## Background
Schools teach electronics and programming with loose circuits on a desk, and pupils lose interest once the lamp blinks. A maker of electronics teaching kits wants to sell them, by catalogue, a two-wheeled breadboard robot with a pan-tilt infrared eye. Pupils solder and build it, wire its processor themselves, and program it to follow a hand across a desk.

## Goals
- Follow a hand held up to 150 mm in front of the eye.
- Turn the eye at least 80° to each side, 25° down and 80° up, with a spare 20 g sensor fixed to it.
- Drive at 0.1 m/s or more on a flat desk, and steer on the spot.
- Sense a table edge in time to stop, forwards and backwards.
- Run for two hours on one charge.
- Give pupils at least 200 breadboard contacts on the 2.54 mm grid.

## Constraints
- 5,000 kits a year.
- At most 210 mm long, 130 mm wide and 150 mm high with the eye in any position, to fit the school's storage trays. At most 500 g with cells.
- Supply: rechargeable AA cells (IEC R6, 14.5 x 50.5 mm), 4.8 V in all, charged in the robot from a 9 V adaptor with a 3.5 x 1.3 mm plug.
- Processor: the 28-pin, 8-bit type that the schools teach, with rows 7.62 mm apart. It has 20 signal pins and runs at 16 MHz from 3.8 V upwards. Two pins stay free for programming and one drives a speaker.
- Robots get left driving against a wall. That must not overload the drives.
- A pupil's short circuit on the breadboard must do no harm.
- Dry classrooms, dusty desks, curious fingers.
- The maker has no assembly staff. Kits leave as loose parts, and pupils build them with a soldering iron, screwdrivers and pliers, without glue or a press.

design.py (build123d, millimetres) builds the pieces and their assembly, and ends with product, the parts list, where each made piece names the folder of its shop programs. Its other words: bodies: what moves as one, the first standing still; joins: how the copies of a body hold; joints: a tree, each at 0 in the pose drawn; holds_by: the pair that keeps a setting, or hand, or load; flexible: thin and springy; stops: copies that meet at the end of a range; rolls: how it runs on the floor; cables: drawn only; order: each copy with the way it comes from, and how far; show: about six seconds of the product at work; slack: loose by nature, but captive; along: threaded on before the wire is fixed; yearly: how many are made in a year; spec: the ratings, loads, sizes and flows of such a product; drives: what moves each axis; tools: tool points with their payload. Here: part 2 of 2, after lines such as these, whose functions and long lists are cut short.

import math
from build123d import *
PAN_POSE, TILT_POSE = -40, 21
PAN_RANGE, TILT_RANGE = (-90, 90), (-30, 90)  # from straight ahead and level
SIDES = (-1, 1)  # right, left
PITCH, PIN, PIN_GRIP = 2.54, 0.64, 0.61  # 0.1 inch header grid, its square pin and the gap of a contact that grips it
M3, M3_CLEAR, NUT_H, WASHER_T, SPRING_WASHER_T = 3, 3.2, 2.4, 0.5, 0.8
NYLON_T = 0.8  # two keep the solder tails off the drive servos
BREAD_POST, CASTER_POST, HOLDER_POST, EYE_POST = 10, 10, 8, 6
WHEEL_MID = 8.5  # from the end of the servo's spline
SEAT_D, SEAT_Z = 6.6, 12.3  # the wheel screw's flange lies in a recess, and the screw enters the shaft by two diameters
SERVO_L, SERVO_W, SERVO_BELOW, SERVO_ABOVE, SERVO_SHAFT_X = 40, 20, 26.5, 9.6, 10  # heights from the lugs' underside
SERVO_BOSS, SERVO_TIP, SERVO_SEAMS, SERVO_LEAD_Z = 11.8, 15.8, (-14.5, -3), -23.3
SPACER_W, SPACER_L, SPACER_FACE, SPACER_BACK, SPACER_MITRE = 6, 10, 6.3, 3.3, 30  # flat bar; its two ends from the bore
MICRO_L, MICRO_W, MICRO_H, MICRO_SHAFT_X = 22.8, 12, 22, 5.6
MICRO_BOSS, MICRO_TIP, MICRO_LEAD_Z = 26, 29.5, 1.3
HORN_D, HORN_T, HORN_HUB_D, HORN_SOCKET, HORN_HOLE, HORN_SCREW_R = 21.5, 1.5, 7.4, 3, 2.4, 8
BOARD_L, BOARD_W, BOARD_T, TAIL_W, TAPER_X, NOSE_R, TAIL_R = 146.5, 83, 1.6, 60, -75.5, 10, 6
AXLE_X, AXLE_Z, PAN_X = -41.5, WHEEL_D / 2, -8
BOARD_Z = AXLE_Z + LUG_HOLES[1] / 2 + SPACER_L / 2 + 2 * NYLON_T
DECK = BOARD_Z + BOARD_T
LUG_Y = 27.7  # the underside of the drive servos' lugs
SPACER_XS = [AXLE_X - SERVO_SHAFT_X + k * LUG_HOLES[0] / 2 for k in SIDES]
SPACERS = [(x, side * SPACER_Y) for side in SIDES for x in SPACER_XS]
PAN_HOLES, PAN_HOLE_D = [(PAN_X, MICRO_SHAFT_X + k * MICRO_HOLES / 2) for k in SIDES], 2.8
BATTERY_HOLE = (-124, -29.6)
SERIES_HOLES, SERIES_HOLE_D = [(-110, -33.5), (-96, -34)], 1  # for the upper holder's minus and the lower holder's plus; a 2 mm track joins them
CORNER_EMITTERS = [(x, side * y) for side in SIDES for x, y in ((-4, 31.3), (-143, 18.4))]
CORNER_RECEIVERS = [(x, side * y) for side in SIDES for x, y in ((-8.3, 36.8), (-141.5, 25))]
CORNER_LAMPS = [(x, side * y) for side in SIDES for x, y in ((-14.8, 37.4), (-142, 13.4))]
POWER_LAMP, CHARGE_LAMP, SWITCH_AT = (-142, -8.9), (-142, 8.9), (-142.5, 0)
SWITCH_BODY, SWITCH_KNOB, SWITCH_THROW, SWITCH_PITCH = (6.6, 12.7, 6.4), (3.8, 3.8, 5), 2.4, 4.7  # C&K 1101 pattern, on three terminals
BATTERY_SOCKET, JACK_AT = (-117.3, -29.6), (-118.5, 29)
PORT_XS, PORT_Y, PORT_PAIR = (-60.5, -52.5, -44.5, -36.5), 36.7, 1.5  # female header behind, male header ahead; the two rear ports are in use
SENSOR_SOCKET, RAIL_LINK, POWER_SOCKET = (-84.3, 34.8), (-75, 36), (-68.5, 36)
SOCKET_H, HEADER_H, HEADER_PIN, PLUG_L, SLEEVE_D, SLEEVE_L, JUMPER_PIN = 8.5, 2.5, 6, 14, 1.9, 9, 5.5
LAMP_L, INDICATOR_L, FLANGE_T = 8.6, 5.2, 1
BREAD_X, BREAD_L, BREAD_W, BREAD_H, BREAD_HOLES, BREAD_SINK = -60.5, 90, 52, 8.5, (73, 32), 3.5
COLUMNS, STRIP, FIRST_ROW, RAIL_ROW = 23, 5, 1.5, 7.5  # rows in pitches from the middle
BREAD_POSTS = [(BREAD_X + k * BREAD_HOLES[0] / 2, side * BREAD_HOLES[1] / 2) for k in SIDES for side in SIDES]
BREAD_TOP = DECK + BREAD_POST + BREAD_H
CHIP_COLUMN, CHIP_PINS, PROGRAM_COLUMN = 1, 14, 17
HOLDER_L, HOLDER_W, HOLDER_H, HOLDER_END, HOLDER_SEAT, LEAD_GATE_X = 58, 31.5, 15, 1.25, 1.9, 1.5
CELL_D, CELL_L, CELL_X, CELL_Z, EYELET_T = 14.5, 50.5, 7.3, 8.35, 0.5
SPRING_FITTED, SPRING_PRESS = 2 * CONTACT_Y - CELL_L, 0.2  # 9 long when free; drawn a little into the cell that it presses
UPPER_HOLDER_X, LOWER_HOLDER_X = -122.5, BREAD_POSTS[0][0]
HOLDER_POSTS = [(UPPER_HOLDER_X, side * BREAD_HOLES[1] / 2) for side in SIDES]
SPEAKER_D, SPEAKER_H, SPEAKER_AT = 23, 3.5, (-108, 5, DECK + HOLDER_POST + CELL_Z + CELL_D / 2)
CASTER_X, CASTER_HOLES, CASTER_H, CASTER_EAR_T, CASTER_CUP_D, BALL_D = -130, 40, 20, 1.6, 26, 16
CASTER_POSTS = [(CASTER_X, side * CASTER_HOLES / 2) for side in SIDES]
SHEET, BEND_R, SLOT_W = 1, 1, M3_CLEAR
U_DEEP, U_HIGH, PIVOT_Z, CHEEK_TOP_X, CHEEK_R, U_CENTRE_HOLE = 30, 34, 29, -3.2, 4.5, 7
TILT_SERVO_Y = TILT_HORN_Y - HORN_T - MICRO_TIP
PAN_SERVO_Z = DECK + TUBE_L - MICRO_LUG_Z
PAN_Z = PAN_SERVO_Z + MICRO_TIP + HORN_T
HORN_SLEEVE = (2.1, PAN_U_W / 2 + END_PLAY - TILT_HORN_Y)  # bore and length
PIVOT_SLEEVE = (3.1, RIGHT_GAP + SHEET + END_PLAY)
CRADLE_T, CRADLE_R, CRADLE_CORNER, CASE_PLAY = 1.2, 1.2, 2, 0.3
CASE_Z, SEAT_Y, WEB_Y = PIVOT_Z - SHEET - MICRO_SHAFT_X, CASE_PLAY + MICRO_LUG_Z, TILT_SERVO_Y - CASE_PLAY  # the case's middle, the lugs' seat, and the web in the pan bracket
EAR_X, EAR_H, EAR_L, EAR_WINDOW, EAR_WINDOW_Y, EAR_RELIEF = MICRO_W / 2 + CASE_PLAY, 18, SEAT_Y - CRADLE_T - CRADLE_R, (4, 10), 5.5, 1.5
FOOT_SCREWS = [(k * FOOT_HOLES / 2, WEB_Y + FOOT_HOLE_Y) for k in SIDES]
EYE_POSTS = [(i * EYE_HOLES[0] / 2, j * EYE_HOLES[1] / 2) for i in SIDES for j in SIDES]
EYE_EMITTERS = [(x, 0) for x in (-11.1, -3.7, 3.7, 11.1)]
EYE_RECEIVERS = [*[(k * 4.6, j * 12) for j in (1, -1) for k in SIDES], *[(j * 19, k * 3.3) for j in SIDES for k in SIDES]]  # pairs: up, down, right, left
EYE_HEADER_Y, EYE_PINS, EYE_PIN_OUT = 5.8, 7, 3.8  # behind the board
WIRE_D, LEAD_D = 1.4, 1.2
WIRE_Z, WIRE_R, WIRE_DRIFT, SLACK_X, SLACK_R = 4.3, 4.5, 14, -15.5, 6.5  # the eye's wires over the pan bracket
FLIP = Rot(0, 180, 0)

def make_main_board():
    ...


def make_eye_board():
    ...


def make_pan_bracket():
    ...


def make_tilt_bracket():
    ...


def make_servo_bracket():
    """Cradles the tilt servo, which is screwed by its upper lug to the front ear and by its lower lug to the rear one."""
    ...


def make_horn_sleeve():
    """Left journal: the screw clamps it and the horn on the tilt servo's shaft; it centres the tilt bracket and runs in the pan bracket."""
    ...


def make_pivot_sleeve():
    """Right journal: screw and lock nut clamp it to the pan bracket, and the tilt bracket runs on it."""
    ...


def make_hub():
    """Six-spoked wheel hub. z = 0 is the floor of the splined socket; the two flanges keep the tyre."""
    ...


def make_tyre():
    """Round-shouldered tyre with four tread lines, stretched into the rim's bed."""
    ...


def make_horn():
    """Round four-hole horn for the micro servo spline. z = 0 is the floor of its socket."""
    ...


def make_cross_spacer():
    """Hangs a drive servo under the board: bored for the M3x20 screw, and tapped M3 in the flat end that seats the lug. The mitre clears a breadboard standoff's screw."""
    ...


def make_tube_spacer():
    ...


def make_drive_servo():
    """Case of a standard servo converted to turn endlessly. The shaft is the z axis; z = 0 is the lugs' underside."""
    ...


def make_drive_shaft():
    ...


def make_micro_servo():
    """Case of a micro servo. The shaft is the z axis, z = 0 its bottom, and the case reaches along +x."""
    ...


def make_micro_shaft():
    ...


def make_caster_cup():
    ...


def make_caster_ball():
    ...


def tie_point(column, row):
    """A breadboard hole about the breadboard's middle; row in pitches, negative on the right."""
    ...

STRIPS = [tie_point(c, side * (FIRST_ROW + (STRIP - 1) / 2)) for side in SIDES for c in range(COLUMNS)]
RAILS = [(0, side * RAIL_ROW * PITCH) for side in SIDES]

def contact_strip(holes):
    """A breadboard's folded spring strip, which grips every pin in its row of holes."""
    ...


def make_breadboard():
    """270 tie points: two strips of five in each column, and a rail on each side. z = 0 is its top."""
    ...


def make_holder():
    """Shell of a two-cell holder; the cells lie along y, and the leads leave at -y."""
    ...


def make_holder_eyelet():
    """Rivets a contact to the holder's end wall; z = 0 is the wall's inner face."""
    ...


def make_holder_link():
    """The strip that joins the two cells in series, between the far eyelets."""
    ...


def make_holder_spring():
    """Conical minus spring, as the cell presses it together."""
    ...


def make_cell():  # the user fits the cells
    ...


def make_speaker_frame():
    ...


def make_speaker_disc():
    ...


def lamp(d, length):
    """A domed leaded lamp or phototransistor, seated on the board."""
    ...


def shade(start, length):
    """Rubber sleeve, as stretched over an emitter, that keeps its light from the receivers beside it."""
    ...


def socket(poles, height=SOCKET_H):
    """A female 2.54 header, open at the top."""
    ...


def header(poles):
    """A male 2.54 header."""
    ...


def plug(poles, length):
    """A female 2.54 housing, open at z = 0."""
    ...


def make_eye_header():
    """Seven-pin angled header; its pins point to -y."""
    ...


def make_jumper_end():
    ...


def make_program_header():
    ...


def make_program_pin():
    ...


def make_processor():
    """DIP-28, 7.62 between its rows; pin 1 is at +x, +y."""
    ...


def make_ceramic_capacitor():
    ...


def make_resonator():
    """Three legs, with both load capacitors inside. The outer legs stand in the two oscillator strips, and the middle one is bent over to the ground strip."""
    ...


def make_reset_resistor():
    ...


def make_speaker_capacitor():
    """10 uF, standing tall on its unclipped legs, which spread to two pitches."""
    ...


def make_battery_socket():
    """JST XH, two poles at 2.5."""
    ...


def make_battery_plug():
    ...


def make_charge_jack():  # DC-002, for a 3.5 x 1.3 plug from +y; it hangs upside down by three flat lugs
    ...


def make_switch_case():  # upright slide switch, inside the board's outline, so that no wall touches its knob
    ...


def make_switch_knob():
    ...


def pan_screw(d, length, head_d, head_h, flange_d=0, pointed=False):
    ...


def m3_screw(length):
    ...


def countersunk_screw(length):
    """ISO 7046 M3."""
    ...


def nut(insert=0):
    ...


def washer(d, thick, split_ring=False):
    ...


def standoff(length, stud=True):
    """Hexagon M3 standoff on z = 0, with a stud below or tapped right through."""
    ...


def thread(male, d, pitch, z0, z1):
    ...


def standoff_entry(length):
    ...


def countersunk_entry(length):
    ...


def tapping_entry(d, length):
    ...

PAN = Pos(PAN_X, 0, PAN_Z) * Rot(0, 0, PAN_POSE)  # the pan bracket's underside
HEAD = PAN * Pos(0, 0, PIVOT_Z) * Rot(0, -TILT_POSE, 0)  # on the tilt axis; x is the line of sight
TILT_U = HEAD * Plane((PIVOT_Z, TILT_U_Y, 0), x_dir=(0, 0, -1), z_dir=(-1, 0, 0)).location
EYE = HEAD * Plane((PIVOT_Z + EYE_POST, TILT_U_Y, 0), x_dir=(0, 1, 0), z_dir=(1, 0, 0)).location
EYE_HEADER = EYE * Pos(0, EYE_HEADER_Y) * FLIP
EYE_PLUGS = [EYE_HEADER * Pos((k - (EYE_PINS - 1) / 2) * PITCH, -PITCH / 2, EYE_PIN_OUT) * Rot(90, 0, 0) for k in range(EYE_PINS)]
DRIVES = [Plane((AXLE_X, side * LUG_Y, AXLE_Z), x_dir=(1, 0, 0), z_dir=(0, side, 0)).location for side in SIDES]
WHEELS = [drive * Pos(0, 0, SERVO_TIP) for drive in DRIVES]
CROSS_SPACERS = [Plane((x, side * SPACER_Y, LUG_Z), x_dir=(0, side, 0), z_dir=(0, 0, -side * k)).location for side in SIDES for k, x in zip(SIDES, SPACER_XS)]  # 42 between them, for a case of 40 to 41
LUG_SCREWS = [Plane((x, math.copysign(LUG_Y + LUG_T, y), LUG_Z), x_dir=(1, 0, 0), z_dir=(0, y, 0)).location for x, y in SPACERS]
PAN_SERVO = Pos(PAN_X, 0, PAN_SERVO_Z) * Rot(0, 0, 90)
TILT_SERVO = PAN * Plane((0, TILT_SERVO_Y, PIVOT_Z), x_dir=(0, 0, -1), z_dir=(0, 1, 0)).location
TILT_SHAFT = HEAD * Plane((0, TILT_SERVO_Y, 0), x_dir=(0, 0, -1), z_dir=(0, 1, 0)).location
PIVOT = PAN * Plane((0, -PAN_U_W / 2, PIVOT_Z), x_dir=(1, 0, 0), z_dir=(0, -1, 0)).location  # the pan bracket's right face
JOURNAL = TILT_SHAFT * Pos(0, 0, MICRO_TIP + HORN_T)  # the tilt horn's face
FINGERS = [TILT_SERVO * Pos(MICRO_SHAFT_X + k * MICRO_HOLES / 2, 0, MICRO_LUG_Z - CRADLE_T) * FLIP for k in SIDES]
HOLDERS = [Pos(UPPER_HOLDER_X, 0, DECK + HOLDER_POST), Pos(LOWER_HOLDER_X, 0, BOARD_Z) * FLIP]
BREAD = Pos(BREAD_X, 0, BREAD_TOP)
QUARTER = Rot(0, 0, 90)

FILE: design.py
SERVO_PORTS = [Pos(x + PORT_PAIR, side * PORT_Y, DECK) * QUARTER for side in SIDES for x in PORT_XS[:2]]  # right wheel, tilt, left wheel, pan
SIGNAL_PORTS = [Pos(x - PORT_PAIR, side * PORT_Y, DECK) * QUARTER for side in SIDES for x in PORT_XS[:2]]


def sided(at):
    return [(at[0], side * at[1]) for side in SIDES]


def on_deck(points, up=0):
    return [Pos(x, y, DECK + up) for x, y in points]


def under_deck(points, down=0):
    return [Pos(x, y, BOARD_Z - down) * FLIP for x, y in points]


def on_eye(points, up=BOARD_T):
    return [EYE * Pos(x, y, up) for x, y in points]


def holder_end(holder, k, side, inward=0):
    """On the inner face of a holder's end wall, in line with cell k, looking in."""
    return holder * Plane((k * CELL_X, side * (HOLDER_L / 2 - HOLDER_END - inward), CELL_Z), x_dir=(1, 0, 0), z_dir=(0, -side, 0)).location


def hole(column, row):
    return Vector(*tie_point(column, row), BREAD_TOP) + Vector(BREAD_X, 0, 0)


def pole(at, side, k, poles, along_x=False):
    """The mouth of pole k of a socket on the main board, counted from the rear or from inside."""
    off = (k - (poles - 1) / 2) * PITCH
    return Vector(at[0] + off * along_x, side * (at[1] + off * (not along_x)), DECK + SOCKET_H)


# ---------------------------------------------------------------- wiring

UP, DOWN = Vector(0, 0, 1), Vector(0, 0, -1)
COLOURS = {"red": "#d8203a plastic", "black": "black plastic", "white": "white plastic", "orange": "#f09a1e plastic", "green": "#159a96 plastic"}
FRAMES = {"base": Location(), "pan": PAN, "head": HEAD}


def stop(body, point, way=None):
    """A point of a cable's way, given in that body's frame."""
    frame = FRAMES[body]
    return body, (frame * Pos(*point)).position, None if way is None else (Location((0, 0, 0), frame.orientation) * Pos(*way)).position


def wire(colour, stops, d=WIRE_D):
    """A cable through stops; where a stop gives no direction, the cable runs smoothly through it."""
    through = []
    for k, (body, point, way) in enumerate(stops):
        if way is None:
            way = (point - stops[k - 1][1]).normalized() + (stops[k + 1][1] - point).normalized()
        through.append([body, [round(v, 2) for v in point], [round(v, 3) for v in way.normalized()]])
    return {"d": d, "finish": COLOURS[colour], "through": through}


def into(mouth):
    return stop("base", mouth + UP * SLEEVE_L, DOWN)


def jumper(colour, a, b, *via):
    return wire(colour, [stop("base", a + UP * SLEEVE_L, UP), *[stop("base", p) for p in via], into(b)])


def servo_lead(rows, port):
    """Black, red and white side by side from a servo to its plug; a row is body, point, the way across the three, and a direction or None."""
    top = port.position + UP * (HEADER_H + PLUG_L)
    lead = []
    for k, colour in zip((1, 0, -1), ("black", "red", "white")):
        stops = [stop(body, Vector(point) + Vector(across).normalized() * (k * LEAD_D), way) for body, point, across, way in rows]
        lead.append(wire(colour, [*stops, stop("base", top + Vector(0, math.copysign(PITCH, top.Y) * k, 0), DOWN)], LEAD_D))
    return lead


def signal(side, k):
    return pole((PORT_XS[k] - PORT_PAIR, PORT_Y), side, 0, 3)


OUTER = FIRST_ROW + STRIP - 1
JUMPERS = [
    # corner sensors
    *[("white", pole(SENSOR_SOCKET, -1, k, 4, True), hole(1 + k, -OUTER), (-87 + 2.5 * k, -29, 59.5), (-86.3 + 2.5 * k, -20, 65.5)) for k in range(4)],
    *[("orange", pole(SENSOR_SOCKET, 1, k, 4, True), hole(1 + k, OUTER - 1), (-86.3 + 2.5 * k, 30, 61), (-84.3 + 2.5 * k, 19, 68)) for k in range(4)],
    # servo signals
    ("white", signal(-1, 0), hole(5, -OUTER), (-65, -30, 60), (-72, -20.5, 66)),
    ("white", signal(-1, 1), hole(9, -OUTER), (-55.5, -29, 60), (-62, -19, 66)),
    ("orange", signal(1, 0), hole(9, OUTER), (-62.5, 30, 60), (-64.5, 20, 66)),
    ("orange", signal(1, 1), hole(11, OUTER - 1), (-54, 29, 61), (-57.5, 18, 71)),
    # supply to the rails and the processor
    ("red", pole(POWER_SOCKET, -1, 0, 2), hole(7, -RAIL_ROW), (-68.7, -32, 60), (-69.8, -25, 65.5)),
    ("black", pole(POWER_SOCKET, -1, 1, 2), hole(8, RAIL_ROW), (-68, -33, 62), (-72, -10, 72), (-70, 9, 75)),
    ("red", hole(6, -RAIL_ROW), hole(6, 1 - OUTER), (-73.2, -15.2, 64.3)),
    ("red", hole(8, -RAIL_ROW), hole(8, OUTER), (-68, -3, 70)),
    ("black", hole(7, OUTER), hole(12, RAIL_ROW), (-64, 16.5, 69)),
    ("black", hole(8, 2 - OUTER), hole(7, RAIL_ROW), (-72, -2, 73), (-68, 10, 81)),
    # programming header: reset through its capacitor, receive, transmit, ground
    ("black", hole(PROGRAM_COLUMN - 1, 2 - OUTER), hole(14, OUTER), (-50, 2, 68)),
    ("orange", hole(PROGRAM_COLUMN + 1, 2 - OUTER), hole(13, OUTER), (-48, 3, 70.5)),
    ("white", hole(PROGRAM_COLUMN + 2, 2 - OUTER), hole(12, OUTER), (-47, 4, 73)),
    ("black", hole(PROGRAM_COLUMN + 3, 2 - OUTER), hole(18, RAIL_ROW), (-41, 5, 67)),
]
# The eye's wires, by header pin: colour, breadboard hole and the top of its arch
EYE_WIRES = [
    ("black", hole(15, RAIL_ROW), (-40, 13, 85)),
    ("orange", hole(10, OUTER - 1), (-46, 9, 81)),
    ("red", hole(16, -RAIL_ROW), (-39, 2, 83.5)),
    ("white", hole(10, 3 - OUTER), (-48, 3, 79)),
    ("green", hole(11, 3 - OUTER), (-48, -1.5, 73)),
    ("green", hole(13, 3 - OUTER), (-44, -3, 74)),
    ("green", hole(14, 3 - OUTER), (-42, -4.5, 72)),
]
SPEAKER_WIRES = [(hole(0, 2.5), -1, [(-96, 5, 65)]), (hole(12, -OUTER), 1, [(-87, 0, 66.5), (-72, -3, 72), (-61, -9, 72)])]
JUMPER_ENDS = [*[p for row in JUMPERS for p in row[1:3]], *[row[1] for row in EYE_WIRES], *[row[0] for row in SPEAKER_WIRES]]


def eye_wire(place, colour, mouth, arch):
    """Back through the gap in the tilt bracket, side by side across the pan bracket, and once round behind it: that turn is the slack for full pan and tilt."""
    tail = (HEAD.inverse() * place * Pos(0, 0, PLUG_L)).position
    gap = stop("head", tail + Vector(-WIRE_R, 0, 0) + Vector(WIRE_R, 0, 0).rotate(Axis.Y, 45), DOWN.rotate(Axis.Y, 45))
    floor = stop("pan", (EAR_X, tail.Y + WIRE_DRIFT / 3, WIRE_Z), (-2, 1, 0))
    centre = lambda k: Vector(SLACK_X, tail.Y + WIRE_DRIFT - WIRE_D * k / 4, WIRE_Z + SLACK_R)
    turn = [stop("pan", centre(k) + DOWN.rotate(Axis.Y, 90 * k) * SLACK_R, Vector(-1, 0, 0).rotate(Axis.Y, 90 * k)) for k in range(5)]
    return wire(colour, [stop("head", tail, DOWN), gap, floor, *turn, stop("base", arch), into(mouth)])


def drive_lead(side, port):
    x, y = SPACER_XS[1], side * (LUG_Y + SERVO_LEAD_Z)
    across = (0, side, 0)
    return servo_lead([("base", (AXLE_X - SERVO_SHAFT_X + SERVO_L / 2 + 0.8, y, AXLE_Z), across, (1, 0, 0)), ("base", (x + 0.5, y, AXLE_Z + 4.5), across, UP), ("base", (x, y, DECK + 1), across, UP),
                       ("base", (x - 6, y, DECK + 7), across, (-1, 0, 0)), ("base", (-70, side * 8, DECK + 7), across, None), ("base", (-83, side * 20, DECK + 6.5), (1, 0, 0), None),
                       ("base", (-80, side * 29.5, 43), (1, side, -1), None), ("base", (-68, side * 33, 55), across, None)], port)


MICRO_END = MICRO_L / 2 + MICRO_SHAFT_X  # the lead leaves at the end away from the shaft
BATTERY_PLUG_Z = BOARD_Z - 9.7
LOWER_EYELETS = [(LOWER_HOLDER_X + k * CELL_X, -HOLDER_L / 2 - 0.1, BOARD_Z - CELL_Z) for k in SIDES]
CABLES = [
    *[jumper(*row) for row in JUMPERS],
    *[eye_wire(place, *row) for place, row in zip(EYE_PLUGS, EYE_WIRES)],
    *[wire("orange", [stop("base", Vector(SPEAKER_AT) + Vector(2, -k, 3), (1, 0, 0.6)), *[stop("base", p) for p in via], into(mouth)]) for mouth, k, via in SPEAKER_WIRES],
    *drive_lead(-1, SERVO_PORTS[0]),
    *drive_lead(1, SERVO_PORTS[2]),
    *servo_lead([("pan", (0, TILT_SERVO_Y + MICRO_LEAD_Z, PIVOT_Z - MICRO_END), (0, 1, 0), DOWN), ("pan", (-4.5, -8.5, 7.5), (0, 1, 0), (-1, 0, 0)), ("pan", (-15, -7, 9), (0, 1, 1), None),
                 ("base", (-40, -5, 66.5), UP, None), ("base", (-58, -8, 66), UP, None), ("base", (-63, -13, 67), UP, None), ("base", (-56, -18, 69), UP, None), ("base", (-37, -22, 74), UP, None),
                 ("base", (-24, -30, 70), (1, 0, 0), None), ("base", (-30, -36, 60), DOWN, None), ("base", (-45, -36.7, 55), (0, -1, -1), None)], SERVO_PORTS[1]),
    *servo_lead([("base", (PAN_X, MICRO_END, PAN_SERVO_Z + MICRO_LEAD_Z), (1, 0, 0), (0, 1, 0)), ("base", (-13, 22, 26), (0, 1, 0), (-1, 0, 0)), ("base", (-19, 14, 25), (-1, 0, 0), None), ("base", (-22, 3, 25), (-1, 1, 0), None),
                 ("base", (SPACER_XS[1], 0, BOARD_Z), (0, 1, 0), UP), ("base", (-33, 0, DECK + 4), (0, 1, 0), (-1, 0, 0)), ("base", (-45, 10, DECK + 5), (1, 1, 0), None), ("base", (-46, 27, DECK + 6), (1, 0, 0), None),
                 ("base", (-45, 31, 50), (1, 1, 0), None), ("base", (-47, 35, 56), (0, 1, 0), None)], SERVO_PORTS[3]),
    # upper holder's plus to the plug, its minus and the lower holder's plus to the main board, which joins them, and the lower holder's minus to the plug
    wire("red", [stop("base", (UPPER_HOLDER_X - LEAD_GATE_X, 0.3 - HOLDER_L / 2, DECK + HOLDER_POST + 4), DOWN), stop("base", (BATTERY_HOLE[0] - 0.6, BATTERY_HOLE[1], BOARD_Z), DOWN),
                 stop("base", (BATTERY_HOLE[0] - 0.6, BATTERY_HOLE[1], BATTERY_PLUG_Z), DOWN), stop("base", (-120.3, -28, BATTERY_PLUG_Z - 4.3)), stop("base", (BATTERY_SOCKET[0] + 1.25, BATTERY_SOCKET[1], BATTERY_PLUG_Z), UP)], LEAD_D),
    wire("black", [stop("base", (UPPER_HOLDER_X + LEAD_GATE_X, 0.3 - HOLDER_L / 2, DECK + HOLDER_POST + 4), DOWN), stop("base", (BATTERY_HOLE[0] + 0.6, BATTERY_HOLE[1], BOARD_Z), DOWN),
                   stop("base", (-121, -34, 26)), stop("base", (*SERIES_HOLES[0], BOARD_Z), UP)], LEAD_D),
    wire("red", [stop("base", (*SERIES_HOLES[1], BOARD_Z), DOWN), stop("base", (-93.5, -34, 26)), stop("base", LOWER_EYELETS[1], (0, 1, 0))], LEAD_D),
    wire("black", [stop("base", LOWER_EYELETS[0], (0, -1, 0)), stop("base", (-109, -32.3, 21.5)), stop("base", (-115, -27, 18.3)), stop("base", (BATTERY_SOCKET[0] - 1.25, BATTERY_SOCKET[1], BATTERY_PLUG_Z), UP)], LEAD_D),
]


def copies(name, first, last=None):
    return [f"{name}-{n}" for n in range(first, (last or first) + 1)]


def put(names, place=Location(), way=1, travel=25):
    """A step of assembly: the copies come in along z of that place, from above (1) or below (-1)."""
    return {"put": names, "from": [round(v, 6) for v in Plane(place).z_dir * way], "travel": travel}


if __name__ == "__main__":
    screw_5, screw_6, screw_8, screw_20, plain_nut, lock_nut = m3_screw(5), m3_screw(6), m3_screw(8), m3_screw(20), nut(), nut(1.6)
    sunk_6, sunk_8 = countersunk_screw(6), countersunk_screw(8)
    flat_washer, nylon_washer, spring_washer = washer(7, WASHER_T), washer(7, NYLON_T), washer(6.2, SPRING_WASHER_T, True)
    wheel_screw, horn_screw, pan_servo_screw = pan_screw(2.6, 18, 4.8, 2, 6.2, True), pan_screw(2, 6, 3.6, 1.3, 4.8, True), pan_screw(2.6, 16, 4.9, 2.16, 0, True)
    tilt_servo_screw, ceramic = pan_screw(2.6, 6, 4.9, 2.16, 0, True), make_ceramic_capacitor()
    bread_post, caster_post, holder_post, eye_post = standoff(BREAD_POST, False), standoff(CASTER_POST), standoff(HOLDER_POST), standoff(EYE_POST)
    drive_servo, drive_shaft, micro_servo, micro_shaft = make_drive_servo(), make_drive_shaft(), make_micro_servo(), make_micro_shaft()
    hub, tyre, horn, cross_spacer, tube_spacer = make_hub(), make_tyre(), make_horn(), make_cross_spacer(), make_tube_spacer()
    holder, eyelet, link, spring, cell = make_holder(), make_holder_eyelet(), make_holder_link(), make_holder_spring(), make_cell()
    dome, indicator, long_shade, short_shade = lamp(5, LAMP_L), lamp(3, INDICATOR_L), shade(FLANGE_T, 7), shade(2.5, 4)
    socket_2, socket_3, socket_4, header_2, header_3 = socket(2), socket(3), socket(4), header(2), header(3)
    servo_plug, eye_plug, rail_jumper, jumper_end, program_pin = plug(3, PLUG_L), plug(1, PLUG_L), plug(2, 8), make_jumper_end(), make_program_pin()
    tie_strip, rail_strip = contact_strip(STRIP), contact_strip(COLUMNS)
    assembly = Compound(children=[
        Pos(0, 0, BOARD_Z) * make_main_board(),  # Main board-1
        *[place * dome for place in under_deck(CORNER_EMITTERS) + on_eye(EYE_EMITTERS)],  # Emitter
        *[place * dome for place in under_deck(CORNER_RECEIVERS) + on_eye(EYE_RECEIVERS)],  # Phototransistor
        *[place * long_shade for place in under_deck(CORNER_EMITTERS)],  # Corner shade
        *[place * short_shade for place in on_eye(EYE_EMITTERS)],  # Eye shade
        *[place * indicator for place in on_deck(CORNER_LAMPS)],  # Green lamp
        Pos(*POWER_LAMP, DECK) * indicator,  # Power lamp-1
        Pos(*CHARGE_LAMP, DECK) * indicator,  # Charge lamp-1
        Pos(*SWITCH_AT, DECK) * make_switch_case(),  # Switch case-1
        Pos(SWITCH_AT[0], SWITCH_THROW / 2, DECK) * make_switch_knob(),  # Switch knob-1
        Pos(*JACK_AT, BOARD_Z) * FLIP * make_charge_jack(),  # Charge jack-1
        Pos(*BATTERY_SOCKET, BOARD_Z) * FLIP * make_battery_socket(),  # Battery socket-1
        Pos(*BATTERY_SOCKET, BOARD_Z - 2) * FLIP * make_battery_plug(),  # Battery plug-1
        *[place * socket_4 for place in on_deck(sided(SENSOR_SOCKET))],  # Sensor socket
        *[place * QUARTER * socket_2 for place in on_deck(sided(POWER_SOCKET))],  # Power socket
        *[place * QUARTER * header_2 for place in on_deck(sided(RAIL_LINK))],  # Rail header
        *[place * QUARTER * rail_jumper for place in on_deck(sided(RAIL_LINK), HEADER_H)],  # Rail jumper
        *[place * socket_3 for place in SIGNAL_PORTS],  # Signal socket
        *[place * header_3 for place in SERVO_PORTS],  # Servo header
        *[place * Pos(0, 0, HEADER_H) * servo_plug for place in SERVO_PORTS],  # Servo plug
        *[place * screw_20 for place in on_deck(SPACERS)],  # Spacer screw
        *[place * nylon_washer for place in under_deck(SPACERS) + under_deck(SPACERS, NYLON_T)],  # Nylon washer
        *[place * cross_spacer for place in CROSS_SPACERS],  # Cross spacer
        *[place * lock_nut for place in under_deck(SPACERS, 2 * NYLON_T + SPACER_L)],  # Lock nut
        *[place * drive_servo for place in DRIVES],  # Drive servo
        *[place * drive_shaft for place in DRIVES],  # Drive shaft
        *[place * flat_washer for place in LUG_SCREWS],  # Lug washer
        *[place * Pos(0, 0, WASHER_T) * spring_washer for place in LUG_SCREWS],  # Spring washer
        *[place * Pos(0, 0, WASHER_T + SPRING_WASHER_T) * screw_8 for place in LUG_SCREWS],  # Lug screw
        *[place * hub for place in WHEELS],  # Hub
        *[place * Pos(0, 0, WHEEL_MID) * tyre for place in WHEELS],  # Tyre
        *[place * Pos(0, 0, SEAT_Z) * wheel_screw for place in WHEELS],  # Wheel screw
        *[place * bread_post for place in on_deck(BREAD_POSTS)],  # Breadboard standoff
        *[place * screw_6 for place in under_deck(BREAD_POSTS[2:]) + on_deck(CASTER_POSTS)],  # Screw
        *[place * caster_post for place in on_deck(CASTER_POSTS, -BOARD_T - CASTER_POST)],  # Caster standoff
        Pos(CASTER_X, 0, 0) * make_caster_cup(),  # Caster cup-1
        Pos(CASTER_X, 0, BALL_D / 2) * make_caster_ball(),  # Caster ball-1
        *[place * holder_post for place in on_deck(HOLDER_POSTS)],  # Holder standoff
        *[place * plain_nut for place in under_deck(HOLDER_POSTS) + under_deck(CASTER_POSTS, CASTER_POST + CASTER_EAR_T)],  # Nut
        *[place * holder for place in HOLDERS],  # Holder
        *[holder_end(place, k, side) * eyelet for place in HOLDERS for side in SIDES for k in SIDES],  # Holder eyelet
        *[holder_end(place, 0, 1) * link for place in HOLDERS],  # Holder link
        *[holder_end(place, k, -k, EYELET_T) * spring for place in HOLDERS for k in SIDES],  # Holder spring
        *[holder_end(place, k, -k, EYELET_T + SPRING_FITTED) * cell for place in HOLDERS for k in SIDES],  # Cell
        *[HOLDERS[0] * Pos(0, y, HOLDER_SEAT) * sunk_6 for _, y in HOLDER_POSTS],  # Upper holder screw
        *[HOLDERS[1] * Pos(0, y, HOLDER_SEAT) * sunk_8 for _, y in HOLDER_POSTS],  # Lower holder screw
        Pos(*SPEAKER_AT) * make_speaker_frame(),  # Speaker frame-1
        Pos(*SPEAKER_AT) * make_speaker_disc(),  # Speaker disc-1
        BREAD * make_breadboard(),  # Breadboard-1
        *[BREAD * Pos(*at) * QUARTER * tie_strip for at in STRIPS],  # Contact strip
        *[BREAD * Pos(*at) * rail_strip for at in RAILS],  # Contact rail
        *[Pos(x, y, BREAD_TOP - BREAD_SINK) * screw_8 for x, y in BREAD_POSTS],  # Breadboard screw
        Pos(hole(CHIP_COLUMN + (CHIP_PINS - 1) / 2, 0)) * make_processor(),  # Processor-1
        Pos(hole(5.5, 3.5)) * make_resonator(),  # Resonator-1
        Pos(hole(7.5, 2.5)) * ceramic,  # Supply capacitor-1
        Pos(hole(PROGRAM_COLUMN - 0.5, -2.5)) * ceramic,  # Reset capacitor-1
        Pos(hole(11, 3.5)) * make_reset_resistor(),  # Reset resistor-1
        Pos(hole(0, RAIL_ROW - 1)) * QUARTER * make_speaker_capacitor(),  # Speaker capacitor-1
        Pos(hole(PROGRAM_COLUMN + 1.5, 1 - OUTER)) * make_program_header(),  # Program header-1
        *[Pos(hole(PROGRAM_COLUMN + k, 1 - OUTER)) * program_pin for k in range(4)],  # Program pin
        *[Pos(mouth) * jumper_end for mouth in JUMPER_ENDS],  # Jumper end
        *[place * tube_spacer for place in on_deck(PAN_HOLES)],  # Tube spacer
        *[place * pan_servo_screw for place in under_deck(PAN_HOLES)],  # Pan servo screw
        *[place * micro_servo for place in (PAN_SERVO, TILT_SERVO)],  # Micro servo
        *[place * micro_shaft for place in (PAN * Pos(0, 0, PAN_SERVO_Z - PAN_Z), TILT_SHAFT)],  # Micro shaft
        *[place * horn for place in (PAN * Pos(0, 0, -HORN_T), TILT_SHAFT * Pos(0, 0, MICRO_TIP))],  # Horn
        PAN * make_pan_bracket(),  # Pan bracket-1
        PAN * horn_screw,  # Horn screw-1
        *[PAN * Rot(0, 0, 90 * k) * Pos(HORN_SCREW_R, 0, SHEET) * horn_screw for k in range(4)],  # Horn screw
        PAN * Pos(0, WEB_Y, SHEET) * make_servo_bracket(),  # Servo bracket-1
        *[place * tilt_servo_screw for place in FINGERS],  # Tilt servo screw
        *[PAN * Pos(x, y, SHEET + CRADLE_T) * screw_6 for x, y in FOOT_SCREWS],  # Screw
        *[PAN * Pos(x, y) * FLIP * plain_nut for x, y in FOOT_SCREWS],  # Nut
        TILT_U * make_tilt_bracket(),  # Tilt bracket-1
        *[TILT_SHAFT * Rot(0, 0, a) * Pos(HORN_SCREW_R, 0, MICRO_TIP + HORN_T + SHEET) * horn_screw for a in (0, -90)],  # Horn screw
        JOURNAL * make_horn_sleeve(),  # Horn sleeve-1
        JOURNAL * Pos(0, 0, HORN_SLEEVE[1]) * pan_screw(2, 12, 3.6, 1.3, 6, True),  # Journal screw-1
        PIVOT * make_pivot_sleeve(),  # Pivot sleeve-1
        PIVOT * Pos(0, 0, PIVOT_SLEEVE[1]) * m3_screw(10),  # Pivot screw-1
        PIVOT * Pos(0, 0, -SHEET) * FLIP * lock_nut,  # Lock nut-5
        *[place * eye_post for place in on_eye(EYE_POSTS, -EYE_POST)],  # Eye standoff
        *[place * FLIP * QUARTER * plain_nut for place in on_eye(EYE_POSTS, -EYE_POST - SHEET)],  # Nut
        EYE * make_eye_board(),  # Eye board-1
        *[place * screw_5 for place in on_eye(EYE_POSTS)],  # Eye screw
        EYE_HEADER * make_eye_header(),  # Eye header-1
        *[place * eye_plug for place in EYE_PLUGS],  # Eye plug
    ])

BLACK, NICKEL = "black plastic", "nickel"
DRIVE_SERVO, MICRO_SERVO = "standard servo, continuous rotation, 4.8 V 1 A, 0.54 N m", "micro servo 8 g, 4.8 V 0.3 A, 0.08 N m"
HOLDER, SPEAKER, CASTER, SWITCH, PROGRAM = "battery holder 2 x AA with leads", "speaker 23 mm 100 ohm 0.1 W", "ball caster 20 mm, two ears", "slide switch SPDT, C&K 1101 pattern, 6 A 28 V DC", "pin header 1 x 4, 2.54"
BREADBOARD, LUG_SCREW = "solderless breadboard 90 x 52, 270 points", "pan head screw M3 x 8 with captive spring washer and plain washer, JIS B 1188"
TILT_AXIS = [round(v, 6) for v in Plane(PIVOT).z_dir]
EYE_PARTS = [*copies("Emitter", 5, 8), *copies("Phototransistor", 5, 12)]
TOP_PARTS = [*copies("Green lamp", 1, 4), "Power lamp-1", "Charge lamp-1", *copies("Sensor socket", 1, 2), *copies("Power socket", 1, 2), *copies("Rail header", 1, 2), *copies("Signal socket", 1, 4), *copies("Servo header", 1, 4)]
UNDER_PARTS = [*copies("Emitter", 1, 4), *copies("Phototransistor", 1, 4), "Charge jack-1", "Battery socket-1"]
BREAD_PARTS = ["Processor-1", "Resonator-1", "Supply capacitor-1", "Reset capacitor-1", "Reset resistor-1", "Speaker capacitor-1"]


def seat_of(mouth):
    """The copy that a jumper's end is pushed into."""
    if mouth.Z > BREAD_TOP - 1:
        return "Breadboard-1"
    left = mouth.Y > 0
    if mouth.X < RAIL_LINK[0]:
        return f"Sensor socket-{1 + left}"
    return f"Power socket-{1 + left}" if mouth.X < POWER_SOCKET[0] + 1 else f"Signal socket-{1 + 2 * left + (mouth.X > PORT_XS[0])}"


def holder_parts(n):
    return [f"Holder-{n}", *copies("Holder eyelet", 4 * n - 3, 4 * n), f"Holder link-{n}", *copies("Holder spring", 2 * n - 1, 2 * n)]


def wheel_steps(n):
    """The spacers are screwed to the servo first, so its lugs keep them square while the lock nuts are tightened."""
    place, ends = DRIVES[n - 1], (2 * n - 1, 2 * n)
    return [{"group": f"drive {n}", "steps": [{"put": [f"Drive servo-{n}", f"Drive shaft-{n}"]}, put(copies("Cross spacer", *ends), place, -1, 35),
                                              *[put([f"Lug screw-{k}", f"Spring washer-{k}", f"Lug washer-{k}"], place) for k in ends]]},
            put([f"@drive {n}"], way=-1), put(copies("Lock nut", *ends), way=-1),
            {"group": f"wheel {n}", "steps": [{"put": [f"Hub-{n}"]}, put([f"Tyre-{n}"], place)]}, put([f"@wheel {n}"], place), put([f"Wheel screw-{n}"], place)]


product = {
    "name": "Two-wheeled breadboard robot kit with infrared eye",
    "yearly": 5000,
    "pieces": {
        "Main board": {"folder": "main_board", "material": "FR4", "finish": "#1260c4 plastic"},  # blue solder mask
        "Eye board": {"folder": "eye_board", "material": "FR4", "finish": "#1260c4 plastic"},  # blue solder mask
        "Pan bracket": {"folder": "pan_bracket", "material": "aluminium 5052-H32", "finish": "#2c2d33 paint"},
        "Tilt bracket": {"folder": "tilt_bracket", "material": "aluminium 5052-H32", "finish": "#2c2d33 paint"},
        "Servo bracket": {"folder": "servo_bracket", "material": "aluminium 5052-H32", "finish": "#2c2d33 paint"},
        "Horn sleeve": {"folder": "horn_sleeve", "material": "brass C360", "finish": "brass"},
        "Pivot sleeve": {"folder": "pivot_sleeve", "material": "brass C360", "finish": "brass"},
        "Hub": {"folder": "hub", "material": "ABS", "finish": "#26272e plastic"},
        "Tyre": {"folder": "tyre", "material": "rubber NR", "finish": "black rubber"},
        "Horn": {"folder": "horn", "material": "PA6", "finish": "white plastic"},
        "Cross spacer": {"folder": "cross_spacer", "material": "brass C360", "finish": "brass",
                         "threads": [{"male": False, "d": M3, "pitch": 0.5, "from": [SPACER_FACE, 0, 0], "to": [M3_CLEAR / 2, 0, 0]}]},
        "Tube spacer": {"folder": "tube_spacer", "material": "brass C360", "finish": "brass"},
        "Drive servo": {"bought": DRIVE_SERVO, "finish": "#2a2b30 plastic", "material": "ABS", "grams": 37},
        "Drive shaft": {"bought": DRIVE_SERVO, "finish": "white plastic", "material": "PA6", "grams": 1},
        "Micro servo": {"bought": MICRO_SERVO, "finish": "#2450dc plastic", "material": "PC", "grams": 8},
        "Micro shaft": {"bought": MICRO_SERVO, "finish": "white plastic", "material": "PA6", "grams": 0.3},
        "Caster cup": {"bought": CASTER, "finish": "zinc steel", "material": "steel", "grams": 18},
        "Caster ball": {"bought": CASTER, "finish": "chrome", "material": "steel", "grams": 16.8},
        "Breadboard": {"bought": BREADBOARD, "finish": "#f1f0e6 plastic", "material": "ABS", "grams": 22},
        "Contact strip": {"bought": BREADBOARD, "finish": NICKEL, "material": "brass C260"},
        "Contact rail": {"bought": BREADBOARD, "finish": NICKEL, "material": "brass C260"},
        "Holder": {"bought": HOLDER, "finish": BLACK, "material": "PP", "grams": 6},
        "Holder eyelet": {"bought": HOLDER, "finish": NICKEL, "material": "brass C260"},
        "Holder link": {"bought": HOLDER, "finish": NICKEL, "material": "brass C260"},
        "Holder spring": {"bought": HOLDER, "finish": NICKEL, "material": "spring steel", "flexible": True},
        "Cell": {"bought": "AA NiMH cell 1.2 V 2000 mAh", "finish": "#202126 plastic", "material": "steel", "grams": 26},
        "Speaker frame": {"bought": SPEAKER, "finish": "#2b4be6 plastic", "material": "ABS", "grams": 1},
        "Speaker disc": {"bought": SPEAKER, "finish": "#dcd4dc plastic", "material": "steel", "grams": 1.5},
        "Emitter": {"bought": "infrared emitter IR333C-A, 5 mm, 50 mA", "finish": "clear", "material": "PC", "grams": 0.3},
        "Phototransistor": {"bought": "phototransistor PT334-6B, 5 mm", "finish": "#0c0c14 plastic", "material": "PC", "grams": 0.3},

        "Corner shade": {"bought": "black rubber sleeve, 4.5 bore, 0.5 wall, 7 long", "finish": "black rubber", "material": "rubber NR"},
        "Eye shade": {"bought": "black rubber sleeve, 4.5 bore, 0.5 wall, 4 long", "finish": "black rubber", "material": "rubber NR"},
        "Green lamp": {"bought": "green indicator 3 mm, 2.1 V 20 mA", "finish": "#3fc457 plastic", "material": "PC"},
        "Power lamp": {"bought": "red indicator 3 mm, 2 V 20 mA", "finish": "#d8203a plastic", "material": "PC"},
        "Charge lamp": {"bought": "orange indicator 3 mm, 2 V 20 mA", "finish": "#f09a1e plastic", "material": "PC"},
        "Switch case": {"bought": SWITCH, "finish": NICKEL, "material": "steel", "grams": 1.5},
        "Switch knob": {"bought": SWITCH, "finish": BLACK, "material": "PA6"},
        "Charge jack": {"bought": "charging jack DC-002, 9 V 0.5 A", "finish": BLACK, "material": "PA6"},
        "Battery socket": {"bought": "JST XH socket, 2 poles, 3 A", "finish": "white plastic", "material": "PA6"},
        "Battery plug": {"bought": "JST XH plug, 2 poles, 3 A", "finish": "white plastic", "material": "PA6"},
        "Sensor socket": {"bought": "female header 1 x 4, 2.54", "finish": BLACK, "material": "PA6"},
        "Power socket": {"bought": "female header 1 x 2, 2.54", "finish": BLACK, "material": "PA6"},
        "Signal socket": {"bought": "female header 1 x 3, 2.54", "finish": BLACK, "material": "PA6"},
        "Servo header": {"bought": "pin header 1 x 3, 2.54, 3 A", "finish": BLACK, "material": "PA6"},
        "Rail header": {"bought": "pin header 1 x 2, 2.54, 3 A", "finish": BLACK, "material": "PA6"},
        "Rail jumper": {"bought": "header jumper 2.54, 3 A", "finish": BLACK, "material": "PA6"},
        "Servo plug": {"bought": "three-pole lead plug, 2.54, 3 A", "finish": BLACK, "material": "PA6"},
        "Eye header": {"bought": "angled pin header 1 x 7, 2.54", "finish": BLACK, "material": "PA6"},
        "Eye plug": {"bought": "jumper wire end, female", "finish": BLACK, "material": "PA6"},
        "Jumper end": {"bought": "jumper wire end, male pin in a moulded sleeve", "finish": "#2a2b30 plastic", "material": "brass C260", "grams": 0.05},  # only the pin is brass
        "Processor": {"bought": "ATmega168PA-PU, DIP-28, 16 MHz from 3.8 V", "finish": "#26252e plastic", "material": "bakelite", "grams": 2.1},
        "Resonator": {"bought": "ceramic resonator 16 MHz, three legs, with built-in 15 pF load capacitors", "finish": "#d98a2b plastic", "material": "bakelite"},
        "Supply capacitor": {"bought": "ceramic capacitor 100 nF", "finish": "#d9b23a plastic", "material": "bakelite"},
        "Reset capacitor": {"bought": "ceramic capacitor 100 nF", "finish": "#d9b23a plastic", "material": "bakelite"},
        "Reset resistor": {"bought": "resistor 10 k, 0.25 W", "finish": "#d9c08a plastic", "material": "bakelite"},
        "Speaker capacitor": {"bought": "electrolytic capacitor 10 uF 16 V", "finish": "#232a4c plastic", "material": "aluminium", "grams": 0.4},
        "Program header": {"bought": PROGRAM, "finish": BLACK, "material": "PA6"},
        "Program pin": {"bought": PROGRAM, "finish": "brass", "material": "brass C260"},
        "Screw": {"bought": "ISO7045 M3x6", "finish": NICKEL},
        "Breadboard screw": {"bought": "ISO7045 M3x8", "finish": NICKEL},
        "Eye screw": {"bought": "ISO7045 M3x5", "finish": NICKEL},  # it stops 0.6 short of its standoff's floor
        "Pivot screw": {"bought": "ISO7045 M3x10", "finish": NICKEL},
        "Lug screw": {"bought": LUG_SCREW, "finish": NICKEL, "material": "steel", "threads": [thread(True, M3, 0.5, -WASHER_T - SPRING_WASHER_T, -8)]},
        "Spacer screw": {"bought": "ISO7045 M3x20", "finish": NICKEL},
        "Upper holder screw": countersunk_entry(6),
        "Lower holder screw": countersunk_entry(8),  # longer, as it also passes the board
        "Pan servo screw": {"bought": "TAPPING 2.6x16", "finish": NICKEL},
        "Tilt servo screw": {"bought": "TAPPING 2.6x6", "finish": NICKEL},
        "Wheel screw": tapping_entry(2.6, 18),
        "Horn screw": tapping_entry(2, 6),
        "Journal screw": tapping_entry(2, 12),  # it enters the shaft by 6
        "Nut": {"bought": "ISO4032 M3", "finish": NICKEL},
        "Lock nut": {"bought": "ISO10511 M3", "finish": NICKEL},
        "Lug washer": {"bought": LUG_SCREW, "finish": NICKEL, "material": "steel"},
        "Nylon washer": {"bought": "nylon washer 3.2 x 7 x 0.8", "finish": "white plastic", "material": "PA6"},
        "Spring washer": {"bought": LUG_SCREW, "finish": NICKEL, "material": "spring steel"},
        "Breadboard standoff": {"bought": f"hex standoff M3 x {BREAD_POST}, female-female", "finish": "brass", "material": "brass C360", "threads": [thread(False, M3, 0.5, 0, BREAD_POST)]},
        "Caster standoff": standoff_entry(CASTER_POST),
        "Holder standoff": standoff_entry(HOLDER_POST),
        "Eye standoff": standoff_entry(EYE_POST),
    },
    "bodies": {
        "base": ["Main board-1"],
        "right wheel": ["Drive shaft-1", "Hub-1", "Tyre-1", "Wheel screw-1"],
        "left wheel": ["Drive shaft-2", "Hub-2", "Tyre-2", "Wheel screw-2"],
        "ball": ["Caster ball-1"],
        "knob": ["Switch knob-1"],
        "pan": ["Pan bracket-1", "Micro shaft-1", "Horn-1", *copies("Horn screw", 1, 5), "Servo bracket-1", *copies("Screw", 5, 6), *copies("Nut", 5, 6), "Micro servo-2",
                *copies("Tilt servo screw", 1, 2), "Pivot screw-1", "Pivot sleeve-1", "Lock nut-5"],
        "head": ["Tilt bracket-1", "Micro shaft-2", "Horn-2", *copies("Horn screw", 6, 7), "Horn sleeve-1", "Journal screw-1", *copies("Eye standoff", 1, 4), *copies("Nut", 7, 10),
                 "Eye board-1", *copies("Eye screw", 1, 4), *EYE_PARTS, *copies("Eye shade", 1, 4), "Eye header-1", *copies("Eye plug", 1, EYE_PINS)],
    },
    "joins": [
        *[[name, "Main board-1", "solder"] for name in [*TOP_PARTS, *UNDER_PARTS, "Switch case-1"]],
        *[[name, "Eye board-1", "solder"] for name in [*EYE_PARTS, "Eye header-1"]],
        # The rubber sleeves are pushed on cold by hand, and every pin is gripped by a spring contact, not by a press fit
        *[[f"Corner shade-{n}", f"Emitter-{n}", "press"] for n in range(1, 5)],
        *[[f"Eye shade-{n}", f"Emitter-{n + 4}", "press"] for n in range(1, 5)],
        *[[f"Servo plug-{n}", f"Servo header-{n}", "press"] for n in range(1, 5)],
        *[[f"Rail jumper-{n}", f"Rail header-{n}", "press"] for n in (1, 2)],
        *[[name, "Eye header-1", "press"] for name in copies("Eye plug", 1, EYE_PINS)],
        *[[name, "Breadboard-1", "press"] for name in [*BREAD_PARTS, *copies("Program pin", 1, 4)]],
        *[[f"Jumper end-{n}", seat_of(mouth), "press"] for n, mouth in enumerate(JUMPER_ENDS, 1)],
        *[[f"Tyre-{n}", f"Hub-{n}", "snap"] for n in (1, 2)],
        *[[f"Cell-{n}", f"Holder-{(n + 1) // 2}", "snap"] for n in range(1, 5)],
        *[[name, "Program header-1", "press"] for name in copies("Program pin", 1, 4)],
        ["Battery plug-1", "Battery socket-1", "press"],
        # The speaker has no join: it lies on a cell, and its two stiff leads hold it.
    ],
    "joints": [
        {"name": "right wheel", "type": "hinge", "on": "base", "moves": "right wheel", "at": list(WHEELS[0].position), "axis": [0, 1, 0]},
        {"name": "left wheel", "type": "hinge", "on": "base", "moves": "left wheel", "at": list(WHEELS[1].position), "axis": [0, 1, 0]},
        {"name": "pan", "type": "hinge", "on": "base", "moves": "pan", "at": list(PAN.position), "axis": [0, 0, 1], "range": [a - PAN_POSE for a in PAN_RANGE]},
        {"name": "tilt", "type": "hinge", "on": "pan", "moves": "head", "at": list(HEAD.position), "axis": TILT_AXIS, "range": [a - TILT_POSE for a in TILT_RANGE]},
        {"name": "caster", "type": "ball", "on": "base", "moves": "ball", "at": [CASTER_X, 0, BALL_D / 2], "axis": [0, 1, 0], "range": [-180, 180], "slack": True},  # it rolls without end
        {"name": "switch", "type": "slide", "on": "base", "moves": "knob", "at": [*SWITCH_AT, DECK], "axis": [0, 1, 0], "range": [-SWITCH_THROW, 0], "holds_by": ["Switch knob-1", "Switch case-1"]},
    ],
    "stops": [{"joint": "switch", "at": at, "between": ["Switch knob-1", "Switch case-1"]} for at in (-SWITCH_THROW, 0)],
    "drives": [
        {"joint": "right wheel", "by": ["Drive servo-1", "Drive shaft-1"], "rated": 0.18, "peak": 0.54, "speed": 360},
        {"joint": "left wheel", "by": ["Drive servo-2", "Drive shaft-2"], "rated": 0.18, "peak": 0.54, "speed": 360},
        {"joint": "pan", "by": ["Micro servo-1", "Micro shaft-1"], "rated": 0.027, "peak": 0.08, "speed": 600},
        {"joint": "tilt", "by": ["Micro servo-2", "Micro shaft-2"], "rated": 0.027, "peak": 0.08, "speed": 600},
    ],
    "tools": [{"on": "Eye board-1", "at": list((EYE * Pos(0, 0, BOARD_T)).position), "payload_kg": 0.02}],
    "rolls": {"along": [1, 0, 0], "wheels": [["right wheel", "Tyre-1"], ["left wheel", "Tyre-2"]]},  # it also steers, by the wheels' difference, and the caster's ball rolls along
    # Rails: BAT, four NiMH cells in series, 4.8 V, 0.7 A running and at most 2.96 A (stalled drives 2.6, corner sensors 0.23, breadboard with eye and speaker 0.13),
    #   through the 3 A battery plug, a 3 A resettable fuse and the 6 A slide switch, which is the stop and cuts every drive;
    #   right rail 1.55 A and left rail 1.42 A, through their 3 A jumpers; each power socket behind a 0.5 A resettable fuse of its own, which trips at 1 A;
    #   the right one feeds the breadboard, whose right rail is plus and left rail ground; charging jack, 9 V, 0.17 A.
    # Drives, each with its driver inside and a three-wire lead to a port: right wheel (1 A) D13, tilt (0.3 A) A0, left wheel (1 A) D4, pan (0.3 A) D2.
    # Sensors: right corners D9 to D12 and left corners D5 to D8, by four jumpers a side; the eye's emitters D3 and its four channels A1, A2, A4, A5, by seven wires.
    # Speaker: A3, through 10 uF to ground. Programming header: D0 and D1, which serve nothing else, and reset through 100 nF. There are no brakes, fans or separate encoders.
    "cables": CABLES,
    "order": [
        {"put": ["Main board-1"]},
        put(TOP_PARTS), put(["Switch case-1", "Switch knob-1"]), put(UNDER_PARTS, way=-1), put(copies("Corner shade", 1, 4), way=-1), put(copies("Rail jumper", 1, 2)),
        put(copies("Spacer screw", 1, 4)), put(copies("Nylon washer", 1, 4), way=-1), put(copies("Nylon washer", 5, 8), way=-1),
        *wheel_steps(1), *wheel_steps(2),
        put(copies("Breadboard standoff", 1, 4)), put(copies("Screw", 1, 2), way=-1), put(holder_parts(2), way=-1), put(copies("Lower holder screw", 1, 2), way=-1),
        put(copies("Holder standoff", 1, 2)), put(copies("Nut", 1, 2), way=-1),
        put(copies("Caster standoff", 1, 2), way=-1), put(copies("Screw", 3, 4)), put(["Caster cup-1", "Caster ball-1"], way=-1), put(copies("Nut", 3, 4), way=-1),
        put(holder_parts(1)), put(copies("Upper holder screw", 1, 2)), put(["Battery plug-1"], way=-1),
        put(copies("Servo plug", 1, 4)), put(["Breadboard-1", *copies("Contact strip", 1, len(STRIPS)), *copies("Contact rail", 1, 2)]), put(copies("Breadboard screw", 1, 4)),
        put(BREAD_PARTS), put(["Program header-1", *copies("Program pin", 1, 4)]), put(copies("Jumper end", 1, len(JUMPER_ENDS))),
        {"group": "cradle", "steps": [{"put": ["Servo bracket-1"]}, put(["Micro servo-2", "Micro shaft-2"], TILT_SERVO), put(copies("Tilt servo screw", 1, 2), TILT_SERVO, -1)]},
        {"group": "visor", "steps": [{"put": ["Tilt bracket-1"]}, put(copies("Eye standoff", 1, 4), EYE), put(copies("Nut", 7, 10), EYE, -1, 40),
                                     put(["Horn-2"], EYE, -1, 30), put(copies("Horn screw", 6, 7), TILT_SHAFT),
                                     {"put": ["@cradle"], "path": [[5 * v for v in TILT_AXIS], list(Plane(PAN).x_dir * -30)]}]},
        {"group": "neck", "steps": [{"put": ["Pan bracket-1"]}, put(["Horn-1"], way=-1), put(copies("Horn screw", 2, 5)), put(["Micro servo-1", "Micro shaft-1"], way=-1), put(["Horn screw-1"]),
                                    put(["@visor"], travel=45), put(["Horn sleeve-1"], JOURNAL), put(["Journal screw-1"], JOURNAL),
                                    put(["Pivot sleeve-1"], PIVOT), put(["Pivot screw-1"], PIVOT), {"put": ["Lock nut-5"], "path": [[-7 * v for v in TILT_AXIS], [0, 0, 30]]},
                                    put(copies("Screw", 5, 6), travel=45), put(copies("Nut", 5, 6), way=-1)]},
        put(copies("Tube spacer", 1, 2)), put(["@neck"], travel=35), put(copies("Pan servo screw", 1, 2), way=-1),
        {"group": "eye", "steps": [{"put": ["Eye board-1"]}, put(EYE_PARTS, EYE), put(["Eye header-1"], EYE, -1), put(copies("Eye shade", 1, 4), EYE),
                                   put(copies("Eye plug", 1, EYE_PINS)[::2], EYE_PLUGS[0]), put(copies("Eye plug", 1, EYE_PINS)[1::2], EYE_PLUGS[0])]},
        put(["@eye"], EYE), put(copies("Eye screw", 1, 4), EYE),
        put(["Cell-1"]), put(["Cell-2"]), put(["Cell-3"], way=-1), put(["Cell-4"], way=-1), put(["Speaker frame-1", "Speaker disc-1"]),
    ],
    "show": [
        {"move": {"pan": -35, "tilt": -25}, "seconds": 0.8},
        {"move": {"pan": 110, "tilt": 10}, "seconds": 1.4},
        {"move": {"pan": 40, "tilt": 45}, "seconds": 0.8},
        {"move": {"roll": 190, "tilt": -10}, "seconds": 1.6},
        {"move": {"roll": 0, "pan": 0, "tilt": 0}, "seconds": 1.6},
    ],
    "spec": {"grams": 410, "volts": 4.8},
}
